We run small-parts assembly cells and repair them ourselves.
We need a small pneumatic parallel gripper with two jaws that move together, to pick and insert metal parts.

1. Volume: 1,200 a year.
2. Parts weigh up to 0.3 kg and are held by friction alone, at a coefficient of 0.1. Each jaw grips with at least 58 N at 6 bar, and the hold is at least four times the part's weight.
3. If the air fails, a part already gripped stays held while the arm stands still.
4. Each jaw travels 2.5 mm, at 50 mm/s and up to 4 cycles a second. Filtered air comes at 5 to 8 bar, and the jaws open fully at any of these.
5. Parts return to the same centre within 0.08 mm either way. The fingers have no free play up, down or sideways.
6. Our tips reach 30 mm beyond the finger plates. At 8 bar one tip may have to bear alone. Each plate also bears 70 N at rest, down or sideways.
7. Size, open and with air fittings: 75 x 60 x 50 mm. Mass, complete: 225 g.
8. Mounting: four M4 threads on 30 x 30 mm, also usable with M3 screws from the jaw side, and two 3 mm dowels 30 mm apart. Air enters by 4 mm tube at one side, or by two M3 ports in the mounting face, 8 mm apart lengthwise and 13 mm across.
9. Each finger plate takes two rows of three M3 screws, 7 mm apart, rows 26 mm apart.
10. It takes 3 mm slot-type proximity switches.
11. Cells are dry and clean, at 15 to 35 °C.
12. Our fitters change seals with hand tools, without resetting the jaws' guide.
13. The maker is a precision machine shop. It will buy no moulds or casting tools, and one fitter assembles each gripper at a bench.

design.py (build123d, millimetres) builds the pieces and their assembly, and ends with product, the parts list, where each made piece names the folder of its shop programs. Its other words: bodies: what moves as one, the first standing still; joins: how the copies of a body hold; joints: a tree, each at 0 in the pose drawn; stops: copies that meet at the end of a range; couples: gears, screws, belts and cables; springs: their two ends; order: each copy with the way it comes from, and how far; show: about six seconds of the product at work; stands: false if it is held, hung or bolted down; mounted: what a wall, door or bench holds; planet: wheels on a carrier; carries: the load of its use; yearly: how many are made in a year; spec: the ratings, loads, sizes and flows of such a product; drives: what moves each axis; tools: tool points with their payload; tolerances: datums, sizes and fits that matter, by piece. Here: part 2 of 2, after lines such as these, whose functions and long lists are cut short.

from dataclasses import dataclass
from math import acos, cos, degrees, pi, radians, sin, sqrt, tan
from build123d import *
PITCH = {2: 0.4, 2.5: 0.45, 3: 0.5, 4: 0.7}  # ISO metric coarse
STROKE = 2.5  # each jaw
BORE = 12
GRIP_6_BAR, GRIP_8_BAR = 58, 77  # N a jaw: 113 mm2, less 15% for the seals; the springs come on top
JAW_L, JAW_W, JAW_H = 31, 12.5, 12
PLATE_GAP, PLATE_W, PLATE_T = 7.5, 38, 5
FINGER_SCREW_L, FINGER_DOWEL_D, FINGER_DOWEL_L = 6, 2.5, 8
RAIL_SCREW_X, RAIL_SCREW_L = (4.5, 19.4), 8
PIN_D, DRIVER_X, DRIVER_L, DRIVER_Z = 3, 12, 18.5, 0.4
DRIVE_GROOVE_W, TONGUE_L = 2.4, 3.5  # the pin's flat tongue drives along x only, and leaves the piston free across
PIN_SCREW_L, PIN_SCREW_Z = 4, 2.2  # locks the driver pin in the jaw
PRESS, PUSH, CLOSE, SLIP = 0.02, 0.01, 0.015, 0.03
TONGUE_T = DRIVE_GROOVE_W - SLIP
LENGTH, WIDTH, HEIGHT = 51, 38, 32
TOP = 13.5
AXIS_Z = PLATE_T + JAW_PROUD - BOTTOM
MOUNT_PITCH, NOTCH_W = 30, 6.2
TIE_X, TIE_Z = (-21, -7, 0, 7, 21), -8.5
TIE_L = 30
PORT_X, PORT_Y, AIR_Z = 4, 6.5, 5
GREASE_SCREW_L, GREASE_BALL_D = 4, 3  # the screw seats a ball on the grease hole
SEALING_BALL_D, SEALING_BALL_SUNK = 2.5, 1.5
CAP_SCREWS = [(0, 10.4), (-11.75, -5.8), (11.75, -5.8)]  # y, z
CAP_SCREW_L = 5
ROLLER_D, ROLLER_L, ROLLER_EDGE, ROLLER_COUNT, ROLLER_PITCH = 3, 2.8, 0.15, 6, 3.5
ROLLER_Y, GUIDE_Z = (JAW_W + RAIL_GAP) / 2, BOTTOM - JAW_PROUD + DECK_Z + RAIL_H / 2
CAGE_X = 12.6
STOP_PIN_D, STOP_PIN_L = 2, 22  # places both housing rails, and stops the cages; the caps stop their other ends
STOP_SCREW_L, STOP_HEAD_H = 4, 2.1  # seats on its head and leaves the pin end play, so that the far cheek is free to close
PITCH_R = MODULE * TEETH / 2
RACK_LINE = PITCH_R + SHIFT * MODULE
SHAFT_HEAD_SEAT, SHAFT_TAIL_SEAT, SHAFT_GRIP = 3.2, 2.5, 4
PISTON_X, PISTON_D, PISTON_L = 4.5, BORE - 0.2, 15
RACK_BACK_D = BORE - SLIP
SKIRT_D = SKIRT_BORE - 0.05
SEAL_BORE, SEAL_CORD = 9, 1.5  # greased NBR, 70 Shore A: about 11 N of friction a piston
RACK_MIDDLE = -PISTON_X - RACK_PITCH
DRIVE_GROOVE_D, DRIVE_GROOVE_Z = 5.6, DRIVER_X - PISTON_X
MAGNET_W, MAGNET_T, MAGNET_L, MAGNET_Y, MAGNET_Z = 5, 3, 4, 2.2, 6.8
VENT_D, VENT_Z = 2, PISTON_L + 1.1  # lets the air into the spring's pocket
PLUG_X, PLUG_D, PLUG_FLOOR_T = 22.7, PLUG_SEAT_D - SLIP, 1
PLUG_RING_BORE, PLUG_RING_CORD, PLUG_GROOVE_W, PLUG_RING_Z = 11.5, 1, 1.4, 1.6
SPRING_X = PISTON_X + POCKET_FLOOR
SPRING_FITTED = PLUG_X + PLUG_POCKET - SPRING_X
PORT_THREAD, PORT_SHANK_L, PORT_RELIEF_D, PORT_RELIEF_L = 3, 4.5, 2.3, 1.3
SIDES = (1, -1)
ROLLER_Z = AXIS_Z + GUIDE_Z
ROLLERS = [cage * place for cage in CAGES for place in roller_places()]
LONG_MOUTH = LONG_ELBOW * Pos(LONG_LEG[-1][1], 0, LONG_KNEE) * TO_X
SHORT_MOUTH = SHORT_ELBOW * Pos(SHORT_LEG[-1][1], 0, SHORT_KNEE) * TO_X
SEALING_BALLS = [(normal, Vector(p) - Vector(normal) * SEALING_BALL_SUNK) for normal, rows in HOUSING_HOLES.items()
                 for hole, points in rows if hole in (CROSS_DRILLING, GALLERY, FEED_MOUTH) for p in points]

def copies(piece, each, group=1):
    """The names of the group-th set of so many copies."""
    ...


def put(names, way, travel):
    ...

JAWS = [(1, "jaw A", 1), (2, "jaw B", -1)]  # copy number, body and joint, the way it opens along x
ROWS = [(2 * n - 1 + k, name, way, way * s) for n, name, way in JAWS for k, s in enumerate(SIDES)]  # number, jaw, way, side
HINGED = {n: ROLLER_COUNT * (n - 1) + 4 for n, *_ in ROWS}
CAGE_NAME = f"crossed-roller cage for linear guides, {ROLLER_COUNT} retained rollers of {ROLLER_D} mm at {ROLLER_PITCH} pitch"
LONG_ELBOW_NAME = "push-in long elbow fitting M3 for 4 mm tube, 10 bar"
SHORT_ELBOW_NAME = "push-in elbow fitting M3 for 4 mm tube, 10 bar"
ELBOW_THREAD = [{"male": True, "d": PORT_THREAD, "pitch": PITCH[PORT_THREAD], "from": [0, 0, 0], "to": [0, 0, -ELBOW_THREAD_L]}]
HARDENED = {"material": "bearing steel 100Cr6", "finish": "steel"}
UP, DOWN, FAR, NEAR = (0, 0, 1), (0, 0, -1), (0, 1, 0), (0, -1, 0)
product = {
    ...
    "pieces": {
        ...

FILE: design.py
        "Port plug": {"folder": "port_plug", "material": "brass C360", "finish": "nickel", "threads": [
            {"male": True, "d": PORT_THREAD, "pitch": PITCH[PORT_THREAD], "from": [0, 0, -PORT_RELIEF_L], "to": [0, 0, -PORT_SHANK_L]}]},
        "Cap screw": {"bought": f"ISO7045 M2x{CAP_SCREW_L}", "finish": "zinc steel"},
        "Tie screw": {"bought": f"ISO4762 M2.5x{TIE_L}", "material": "alloy steel 12.9", "finish": "blackened steel"},
        "Finger screw": {"bought": f"ISO4762 M3x{FINGER_SCREW_L}"},
        "Grease screw": {"bought": f"ISO4026 M4x{GREASE_SCREW_L}", "finish": "stainless steel"},
        "Finger dowel": {"bought": f"ISO2338 {FINGER_DOWEL_D}x{FINGER_DOWEL_L}"},
        "Pin screw": {"bought": f"ISO4026 M2.5x{PIN_SCREW_L}"},
        "Rail screw": {"bought": f"ISO4762 M2x{RAIL_SCREW_L}"},
        "Stop pin": {"bought": f"ISO2338 {STOP_PIN_D}x{STOP_PIN_L}"},
        "Stop screw": {"bought": f"ISO7045 M2.5x{STOP_SCREW_L}", "finish": "zinc steel"},
        "Roller cage": {"bought": CAGE_NAME, "material": "acetal (POM)", "finish": "black plastic", "grams": 0.1},
        "Guide roller": {"bought": CAGE_NAME, **HARDENED, "grams": 0.15},
        "Sealing ball": {"bought": f"BALL {SEALING_BALL_D}"},
        "Grease ball": {"bought": f"BALL {GREASE_BALL_D}"},
        "Magnet": {"bought": f"block magnet NdFeB N45 {MAGNET_W} x {MAGNET_T} x {MAGNET_L}, poled through the {MAGNET_L} mm",
                   "material": "neodymium", "finish": "nickel", "grams": 0.45},
        "Piston seal": {"bought": f"ORING {SEAL_BORE}x{SEAL_CORD}", "material": "rubber NBR"},
        "Plug seal": {"bought": f"ORING {PLUG_RING_BORE}x{PLUG_RING_CORD}", "material": "rubber NBR"},
        "Port washer": {"bought": "polyamide sealing washer M3, 3.1 x 5.2 x 0.5", "material": "PA6", "finish": "black plastic", "grams": 0.01},
        "Long elbow stud": {"bought": LONG_ELBOW_NAME, "material": "brass", "finish": "nickel", "grams": 3, "threads": ELBOW_THREAD},
        "Long elbow body": {"bought": LONG_ELBOW_NAME, "material": "PBT-GF30", "finish": "black plastic", "grams": 0.9},
        "Long elbow collar": {"bought": LONG_ELBOW_NAME, "material": "brass", "finish": "nickel", "grams": 0.06},
        "Long elbow ring": {"bought": LONG_ELBOW_NAME, "material": "acetal (POM)", "finish": "#2a78d8 plastic", "grams": 0.1},
        "Short elbow stud": {"bought": SHORT_ELBOW_NAME, "material": "brass", "finish": "nickel", "grams": 0.9, "threads": ELBOW_THREAD},
        "Short elbow body": {"bought": SHORT_ELBOW_NAME, "material": "PBT-GF30", "finish": "black plastic", "grams": 0.8},
        "Short elbow ring": {"bought": SHORT_ELBOW_NAME, "material": "acetal (POM)", "finish": "black plastic", "grams": 0.1},
    },
    "bodies": {
        "housing": ["Housing-1"],
        **{name: [f"Jaw-{n}", f"Jaw rail-{n}", f"Finger plate-{n}", f"Driver pin-{n}", f"Pin screw-{n}",
                  *copies("Rail screw", 2, n), *copies("Finger screw", 2, n), *copies("Finger dowel", 2, n)] for n, name, _ in JAWS},
        **{f"piston {n}": [f"Piston-{n}", *copies("Magnet", 2, n), *copies("Piston seal", 2, n)] for n, *_ in JAWS},
        "pinion": ["Pinion-1"],
        **{f"cage {n}": [f"Roller cage-{n}", *(roller for roller in copies("Guide roller", ROLLER_COUNT, n) if roller != f"Guide roller-{k}")]
           for n, k in HINGED.items()},
        **{f"roller {n}": [f"Guide roller-{k}"] for n, k in HINGED.items()},
    },
    # Every screw goes in with threadlocker, and the sealing balls with anaerobic sealant.
    # The pinion shaft goes in without sealant: its ground seats seal by their interference.
    # The housing rails lie dry, locked by their grooves, the stop pin and the rollers.
    "joins": [
        ["Pinion shaft-1", "Housing-1", "press"],
        *[[ball, "Housing-1", "press"] for ball in copies("Sealing ball", len(SEALING_BALLS))],
        *[[pin, f"Jaw-{n}", "press"] for n, *_ in JAWS for pin in copies("Finger dowel", 2, n)],
        *[[magnet, f"Piston-{n}", "glue"] for n, *_ in JAWS for magnet in copies("Magnet", 2, n)],
        *[[f"{elbow} elbow body-1", f"{elbow} elbow {part}-1", "snap"] for elbow in ("Long", "Short") for part in ("stud", "ring")],
    ],
    "joints": [
        *[{"name": name, "type": "slide", "on": "housing", "moves": name, "at": [way * CAGE_X, 0, ROLLER_Z], "axis": [way, 0, 0],
           "range": [0, STROKE]} for _, name, way in JAWS],
        *[{"name": f"piston {n}", "type": "slide", "on": "housing", "moves": f"piston {n}", "at": [way * DRIVER_X, 0, AXIS_Z], "axis": [way, 0, 0],
           "range": [0, STROKE]} for n, _, way in JAWS],
        # The pinion has no stop of its own; the racks turn it through 45 degrees
        {"name": "pinion", "type": "hinge", "on": "housing", "moves": "pinion", "at": [0, 0, AXIS_Z], "axis": NEAR},
        *[{"name": f"cage {n}", "type": "slide", "on": "housing", "moves": f"cage {n}", "at": [way * CAGE_X, side * ROLLER_Y, ROLLER_Z],
           "axis": [way, 0, 0], "range": [0, STROKE / 2]} for n, _, way, side in ROWS],
        *[{"name": f"roller {n}", "type": "hinge", "on": f"cage {n}", "moves": f"roller {n}", "at": ROLLERS[k - 1].position,
           "axis": ROLLERS[k - 1].z_axis.direction} for n, k in HINGED.items()],
    ],
    "stops": [
        *[{"joint": name, "at": 0, "between": ["Jaw-1", "Jaw-2"]} for _, name, _ in JAWS],
        *[{"joint": f"piston {n}", "at": STROKE, "between": [f"Piston-{n}", f"Bore plug-{n}"]} for n, *_ in JAWS],
    ],
    "couples": [
        {"follows": "pinion", "drive": "piston 1", "ratio": degrees(1 / PITCH_R), "between": ["Pinion-1", "Piston-1"]},
        {"follows": "piston 2", "drive": "pinion", "ratio": radians(PITCH_R), "between": ["Piston-2", "Pinion-1"]},
        *[{"follows": name, "drive": f"piston {n}", "ratio": 1, "between": [f"Driver pin-{n}", f"Piston-{n}"]} for n, name, _ in JAWS],
        *[{"follows": f"roller {n}", "drive": name, "ratio": degrees(1 / ROLLER_D), "friction": True, "planet": True,
           "between": [f"Guide roller-{HINGED[n]}", f"Jaw rail-{SIDES.index(way) + 1}"]} for n, name, way, _ in ROWS],
        *[{"follows": f"cage {n}", "drive": name, "ratio": 0.5, "friction": True, "planet": True,
           "between": [f"Guide roller-{HINGED[n]}", f"Housing rail-{SIDES.index(side) + 1}"]} for n, name, _, side in ROWS],
    ],
    "springs": [{"copy": f"Closing spring-{n}", "from": ["housing", [way * (SPRING_X + SPRING_FITTED), 0, AXIS_Z]],
                 "to": [f"piston {n}", [way * SPRING_X, 0, AXIS_Z]]} for n, _, way in JAWS],
    # Supply: air at 5 to 8 bar from an outside 5/2 valve; there is no electric part, rail or cable.
    # Opening: short elbow, opening way, middle chamber; the near face port joins it by the cross drilling.
    # Closing: long elbow or far face port, closing way, gallery, feed ways, both outer chambers.
    "drives": [{"joint": f"piston {n}", "by": ["Housing-1", f"Piston-{n}"], "rated": GRIP_6_BAR, "peak": GRIP_8_BAR, "speed": 50, "brake": False}
               for n, *_ in JAWS],
    # At 6 bar, air and springs hold five times the payload's weight at a friction of 0.1; the springs alone hold 1.5 times.
    "tools": [{"on": "Finger plate-1", "at": [PLATE_GAP / 2, 0, PLATE_T / 2], "payload_kg": 0.3}],
    "order": [
        {"put": ["Housing-1"]},
        *[put(f"Sealing ball-{k + 1}", normal, 8) for k, (normal, _) in enumerate(SEALING_BALLS)],
        *[{"put": [f"Housing rail-{k + 1}"], "path": [[0, -4 * side, 0], [0, 0, -10]]} for k, side in enumerate(SIDES)],
        put("Stop pin-1", FAR, 32),
        put("Stop screw-1", FAR, 8),
        put("Preload shim-1", (1, 0, 0), 55),
        put(copies("Tie screw", len(TIE_X)), FAR, 38),  # left a turn slack until the cages are in
        # The pinion is held in the empty bore, in sight from both ends, while the shaft's point finds it
        put("Pinion-1", (1, 0, 0), 32),
        put("Pinion shaft-1", NEAR, 32),
        *[{"group": f"piston {n}", "steps": [
            {"put": [f"Piston-{n}"]},
            *[put(magnet, (0, side, 0), 8) for magnet, side in zip(copies("Magnet", 2, n), SIDES)],
            put(f"Piston seal-{2 * n - 1}", (-way, 0, 0), 14),
            put(f"Piston seal-{2 * n}", (way, 0, 0), 10)]} for n, _, way in JAWS],
        # Each piston enters its own end. The two are pushed home at one pace, so that both racks take the pinion at once;
        # timed rightly, both skirts then stand 0.9 under the housing's ends, and a tooth out, they differ by 1.3.
        *[put(f"@piston {n}", (way, 0, 0), 32) for n, _, way in JAWS],
        # A jaw goes in from below with its driver pin, and its cages lock it in; with them drawn, it lifts out and frees its piston
        *[step for n, name, way in JAWS for step in (
            {"group": f"slide {n}", "steps": [
                {"put": [f"Jaw-{n}"]},
                put(f"Jaw rail-{n}", (-way, 0, 0), 30),
                put(f"Driver pin-{n}", UP, 14),
                put(copies("Rail screw", 2, n), UP, 12)]},
            put(f"@slide {n}", DOWN, 20),
            *[put([f"Roller cage-{row}", *copies("Guide roller", ROLLER_COUNT, row)], (way, 0, 0), 32) for row, owner, *_ in ROWS if owner == name])],
        *[put(f"Pin screw-{n}", (0, way, 0), 20) for n, _, way in JAWS],
        *[step for n, _, way in JAWS for step in (
            put(f"Closing spring-{n}", (way, 0, 0), 20),
            {"group": f"plug {n}", "steps": [{"put": [f"Bore plug-{n}"]}, put(f"Plug seal-{n}", (-way, 0, 0), 6)]},
            put(f"@plug {n}", (way, 0, 0), 12),
            put(f"End cap-{n}", (way, 0, 0), 12),
            put(copies("Cap screw", len(CAP_SCREWS), n), (way, 0, 0), 12))],
        put(copies("Port washer", 2), UP, 8),
        put(copies("Port plug", 2), UP, 10),
        put("Grease ball-1", NEAR, 10),
        put("Grease screw-1", NEAR, 8),
        put(copies("Port washer", 2, 2), FAR, 8),
        put([f"Long elbow {part}-1" for part in ("stud", "body", "collar", "ring")], FAR, 20),
        put([f"Short elbow {part}-1" for part in ("stud", "body", "ring")], FAR, 20),
        put(copies("Finger dowel", 4), DOWN, 10),
        put(copies("Finger plate", 2), DOWN, 12),
        put(copies("Finger screw", 4), DOWN, 16),
    ],
    "show": [{"move": {"piston 1": to}, "seconds": seconds} for seconds in (1.5, 1, 0.5) for to in (STROKE, 0)],
    "carries": [{"on": [f"Finger plate-{n}"], "newtons": 70} for n, *_ in JAWS],
    # A rack is shut in between pinion and bore, and a tongue between the flanks of its groove
    "tolerances": {
        "Housing": {"datums": [[PORT_X, MOUNT_PITCH / 2, TOP], [PISTON_X, 0, BORE / 2], [LENGTH / 2, 0, TIE_Z]], "features": [
            {"at": [PISTON_X, 0, 0], "d": BORE, "size": "H7"},
            *[{"at": [0, side * (BORE + SHAFT_GRIP) / 2, 0], "d": seat, "size": "H7", "position": 0.1}
              for side, seat in zip(SIDES, (SHAFT_TAIL_SEAT, SHAFT_HEAD_SEAT))]]},
        "Piston": {"datums": [[RACK_LINE, 0, DRIVE_GROOVE_Z - DRIVE_GROOVE_W / 2], [SKIRT_D / 2, 0, VENT_Z]], "features": [
            {"at": [0, 0, RACK_MIDDLE], "d": RACK_BACK_D, "size": "h7"},
            {"at": [RACK_LINE, 0, DRIVE_GROOVE_Z + DRIVE_GROOVE_W / 2], "place": 0.02}]},
        "Driver pin": {"datums": [[-TONGUE_T / 2, 0, DRIVER_L - TONGUE_L / 2], [(PIN_D - PUSH) / 2, 0, DRIVER_L / 2]], "features": [
            {"at": [TONGUE_T / 2, 0, DRIVER_L - TONGUE_L / 2], "place": 0.005}]},
    },
    "stands": False,
    "mounted": ["Housing-1"],
    "spec": {
        "size": [2 * JAW_L, None, None],
        "grams": 225,
        "mates": [["Housing-1", "M4"], ["Housing-1", f"holes {MOUNT_PITCH}"], ["Jaw-1", "M3"], ["Jaw-2", "M3"]],
        # Both pistons together give 136 N at 6 bar; at 8 bar a finger takes 77 N of air and up to 34 N of spring
        "work": [{"drive": "piston 1", "by": "fluid", "out": "jaw B", "travel": STROKE, "newtons": GRIP_6_BAR, "rated": 136}],
        "loads": [{"in": "Housing-1", "bar": 8},
                  *[{"on": f"Finger plate-{n}", "newtons": 111, "way": [way, 0, 0], "at": [way * PLATE_GAP / 2, 0, PLATE_T / 2]} for n, _, way in JAWS]],
        "flows": [
            {"of": "air", "bar": 8, "in": (SHORT_MOUTH * Pos(0, 0, -1)).position, "out": [-PORT_X + 0.5, 4.5, AXIS_Z + 2], "bore": 1},
            *[{"of": "air", "bar": 8, "in": (LONG_MOUTH * Pos(0, 0, -1)).position, "out": [way * (PLUG_X - 1), 0, AXIS_Z], "bore": 1} for *_, way in JAWS]],
    },
}
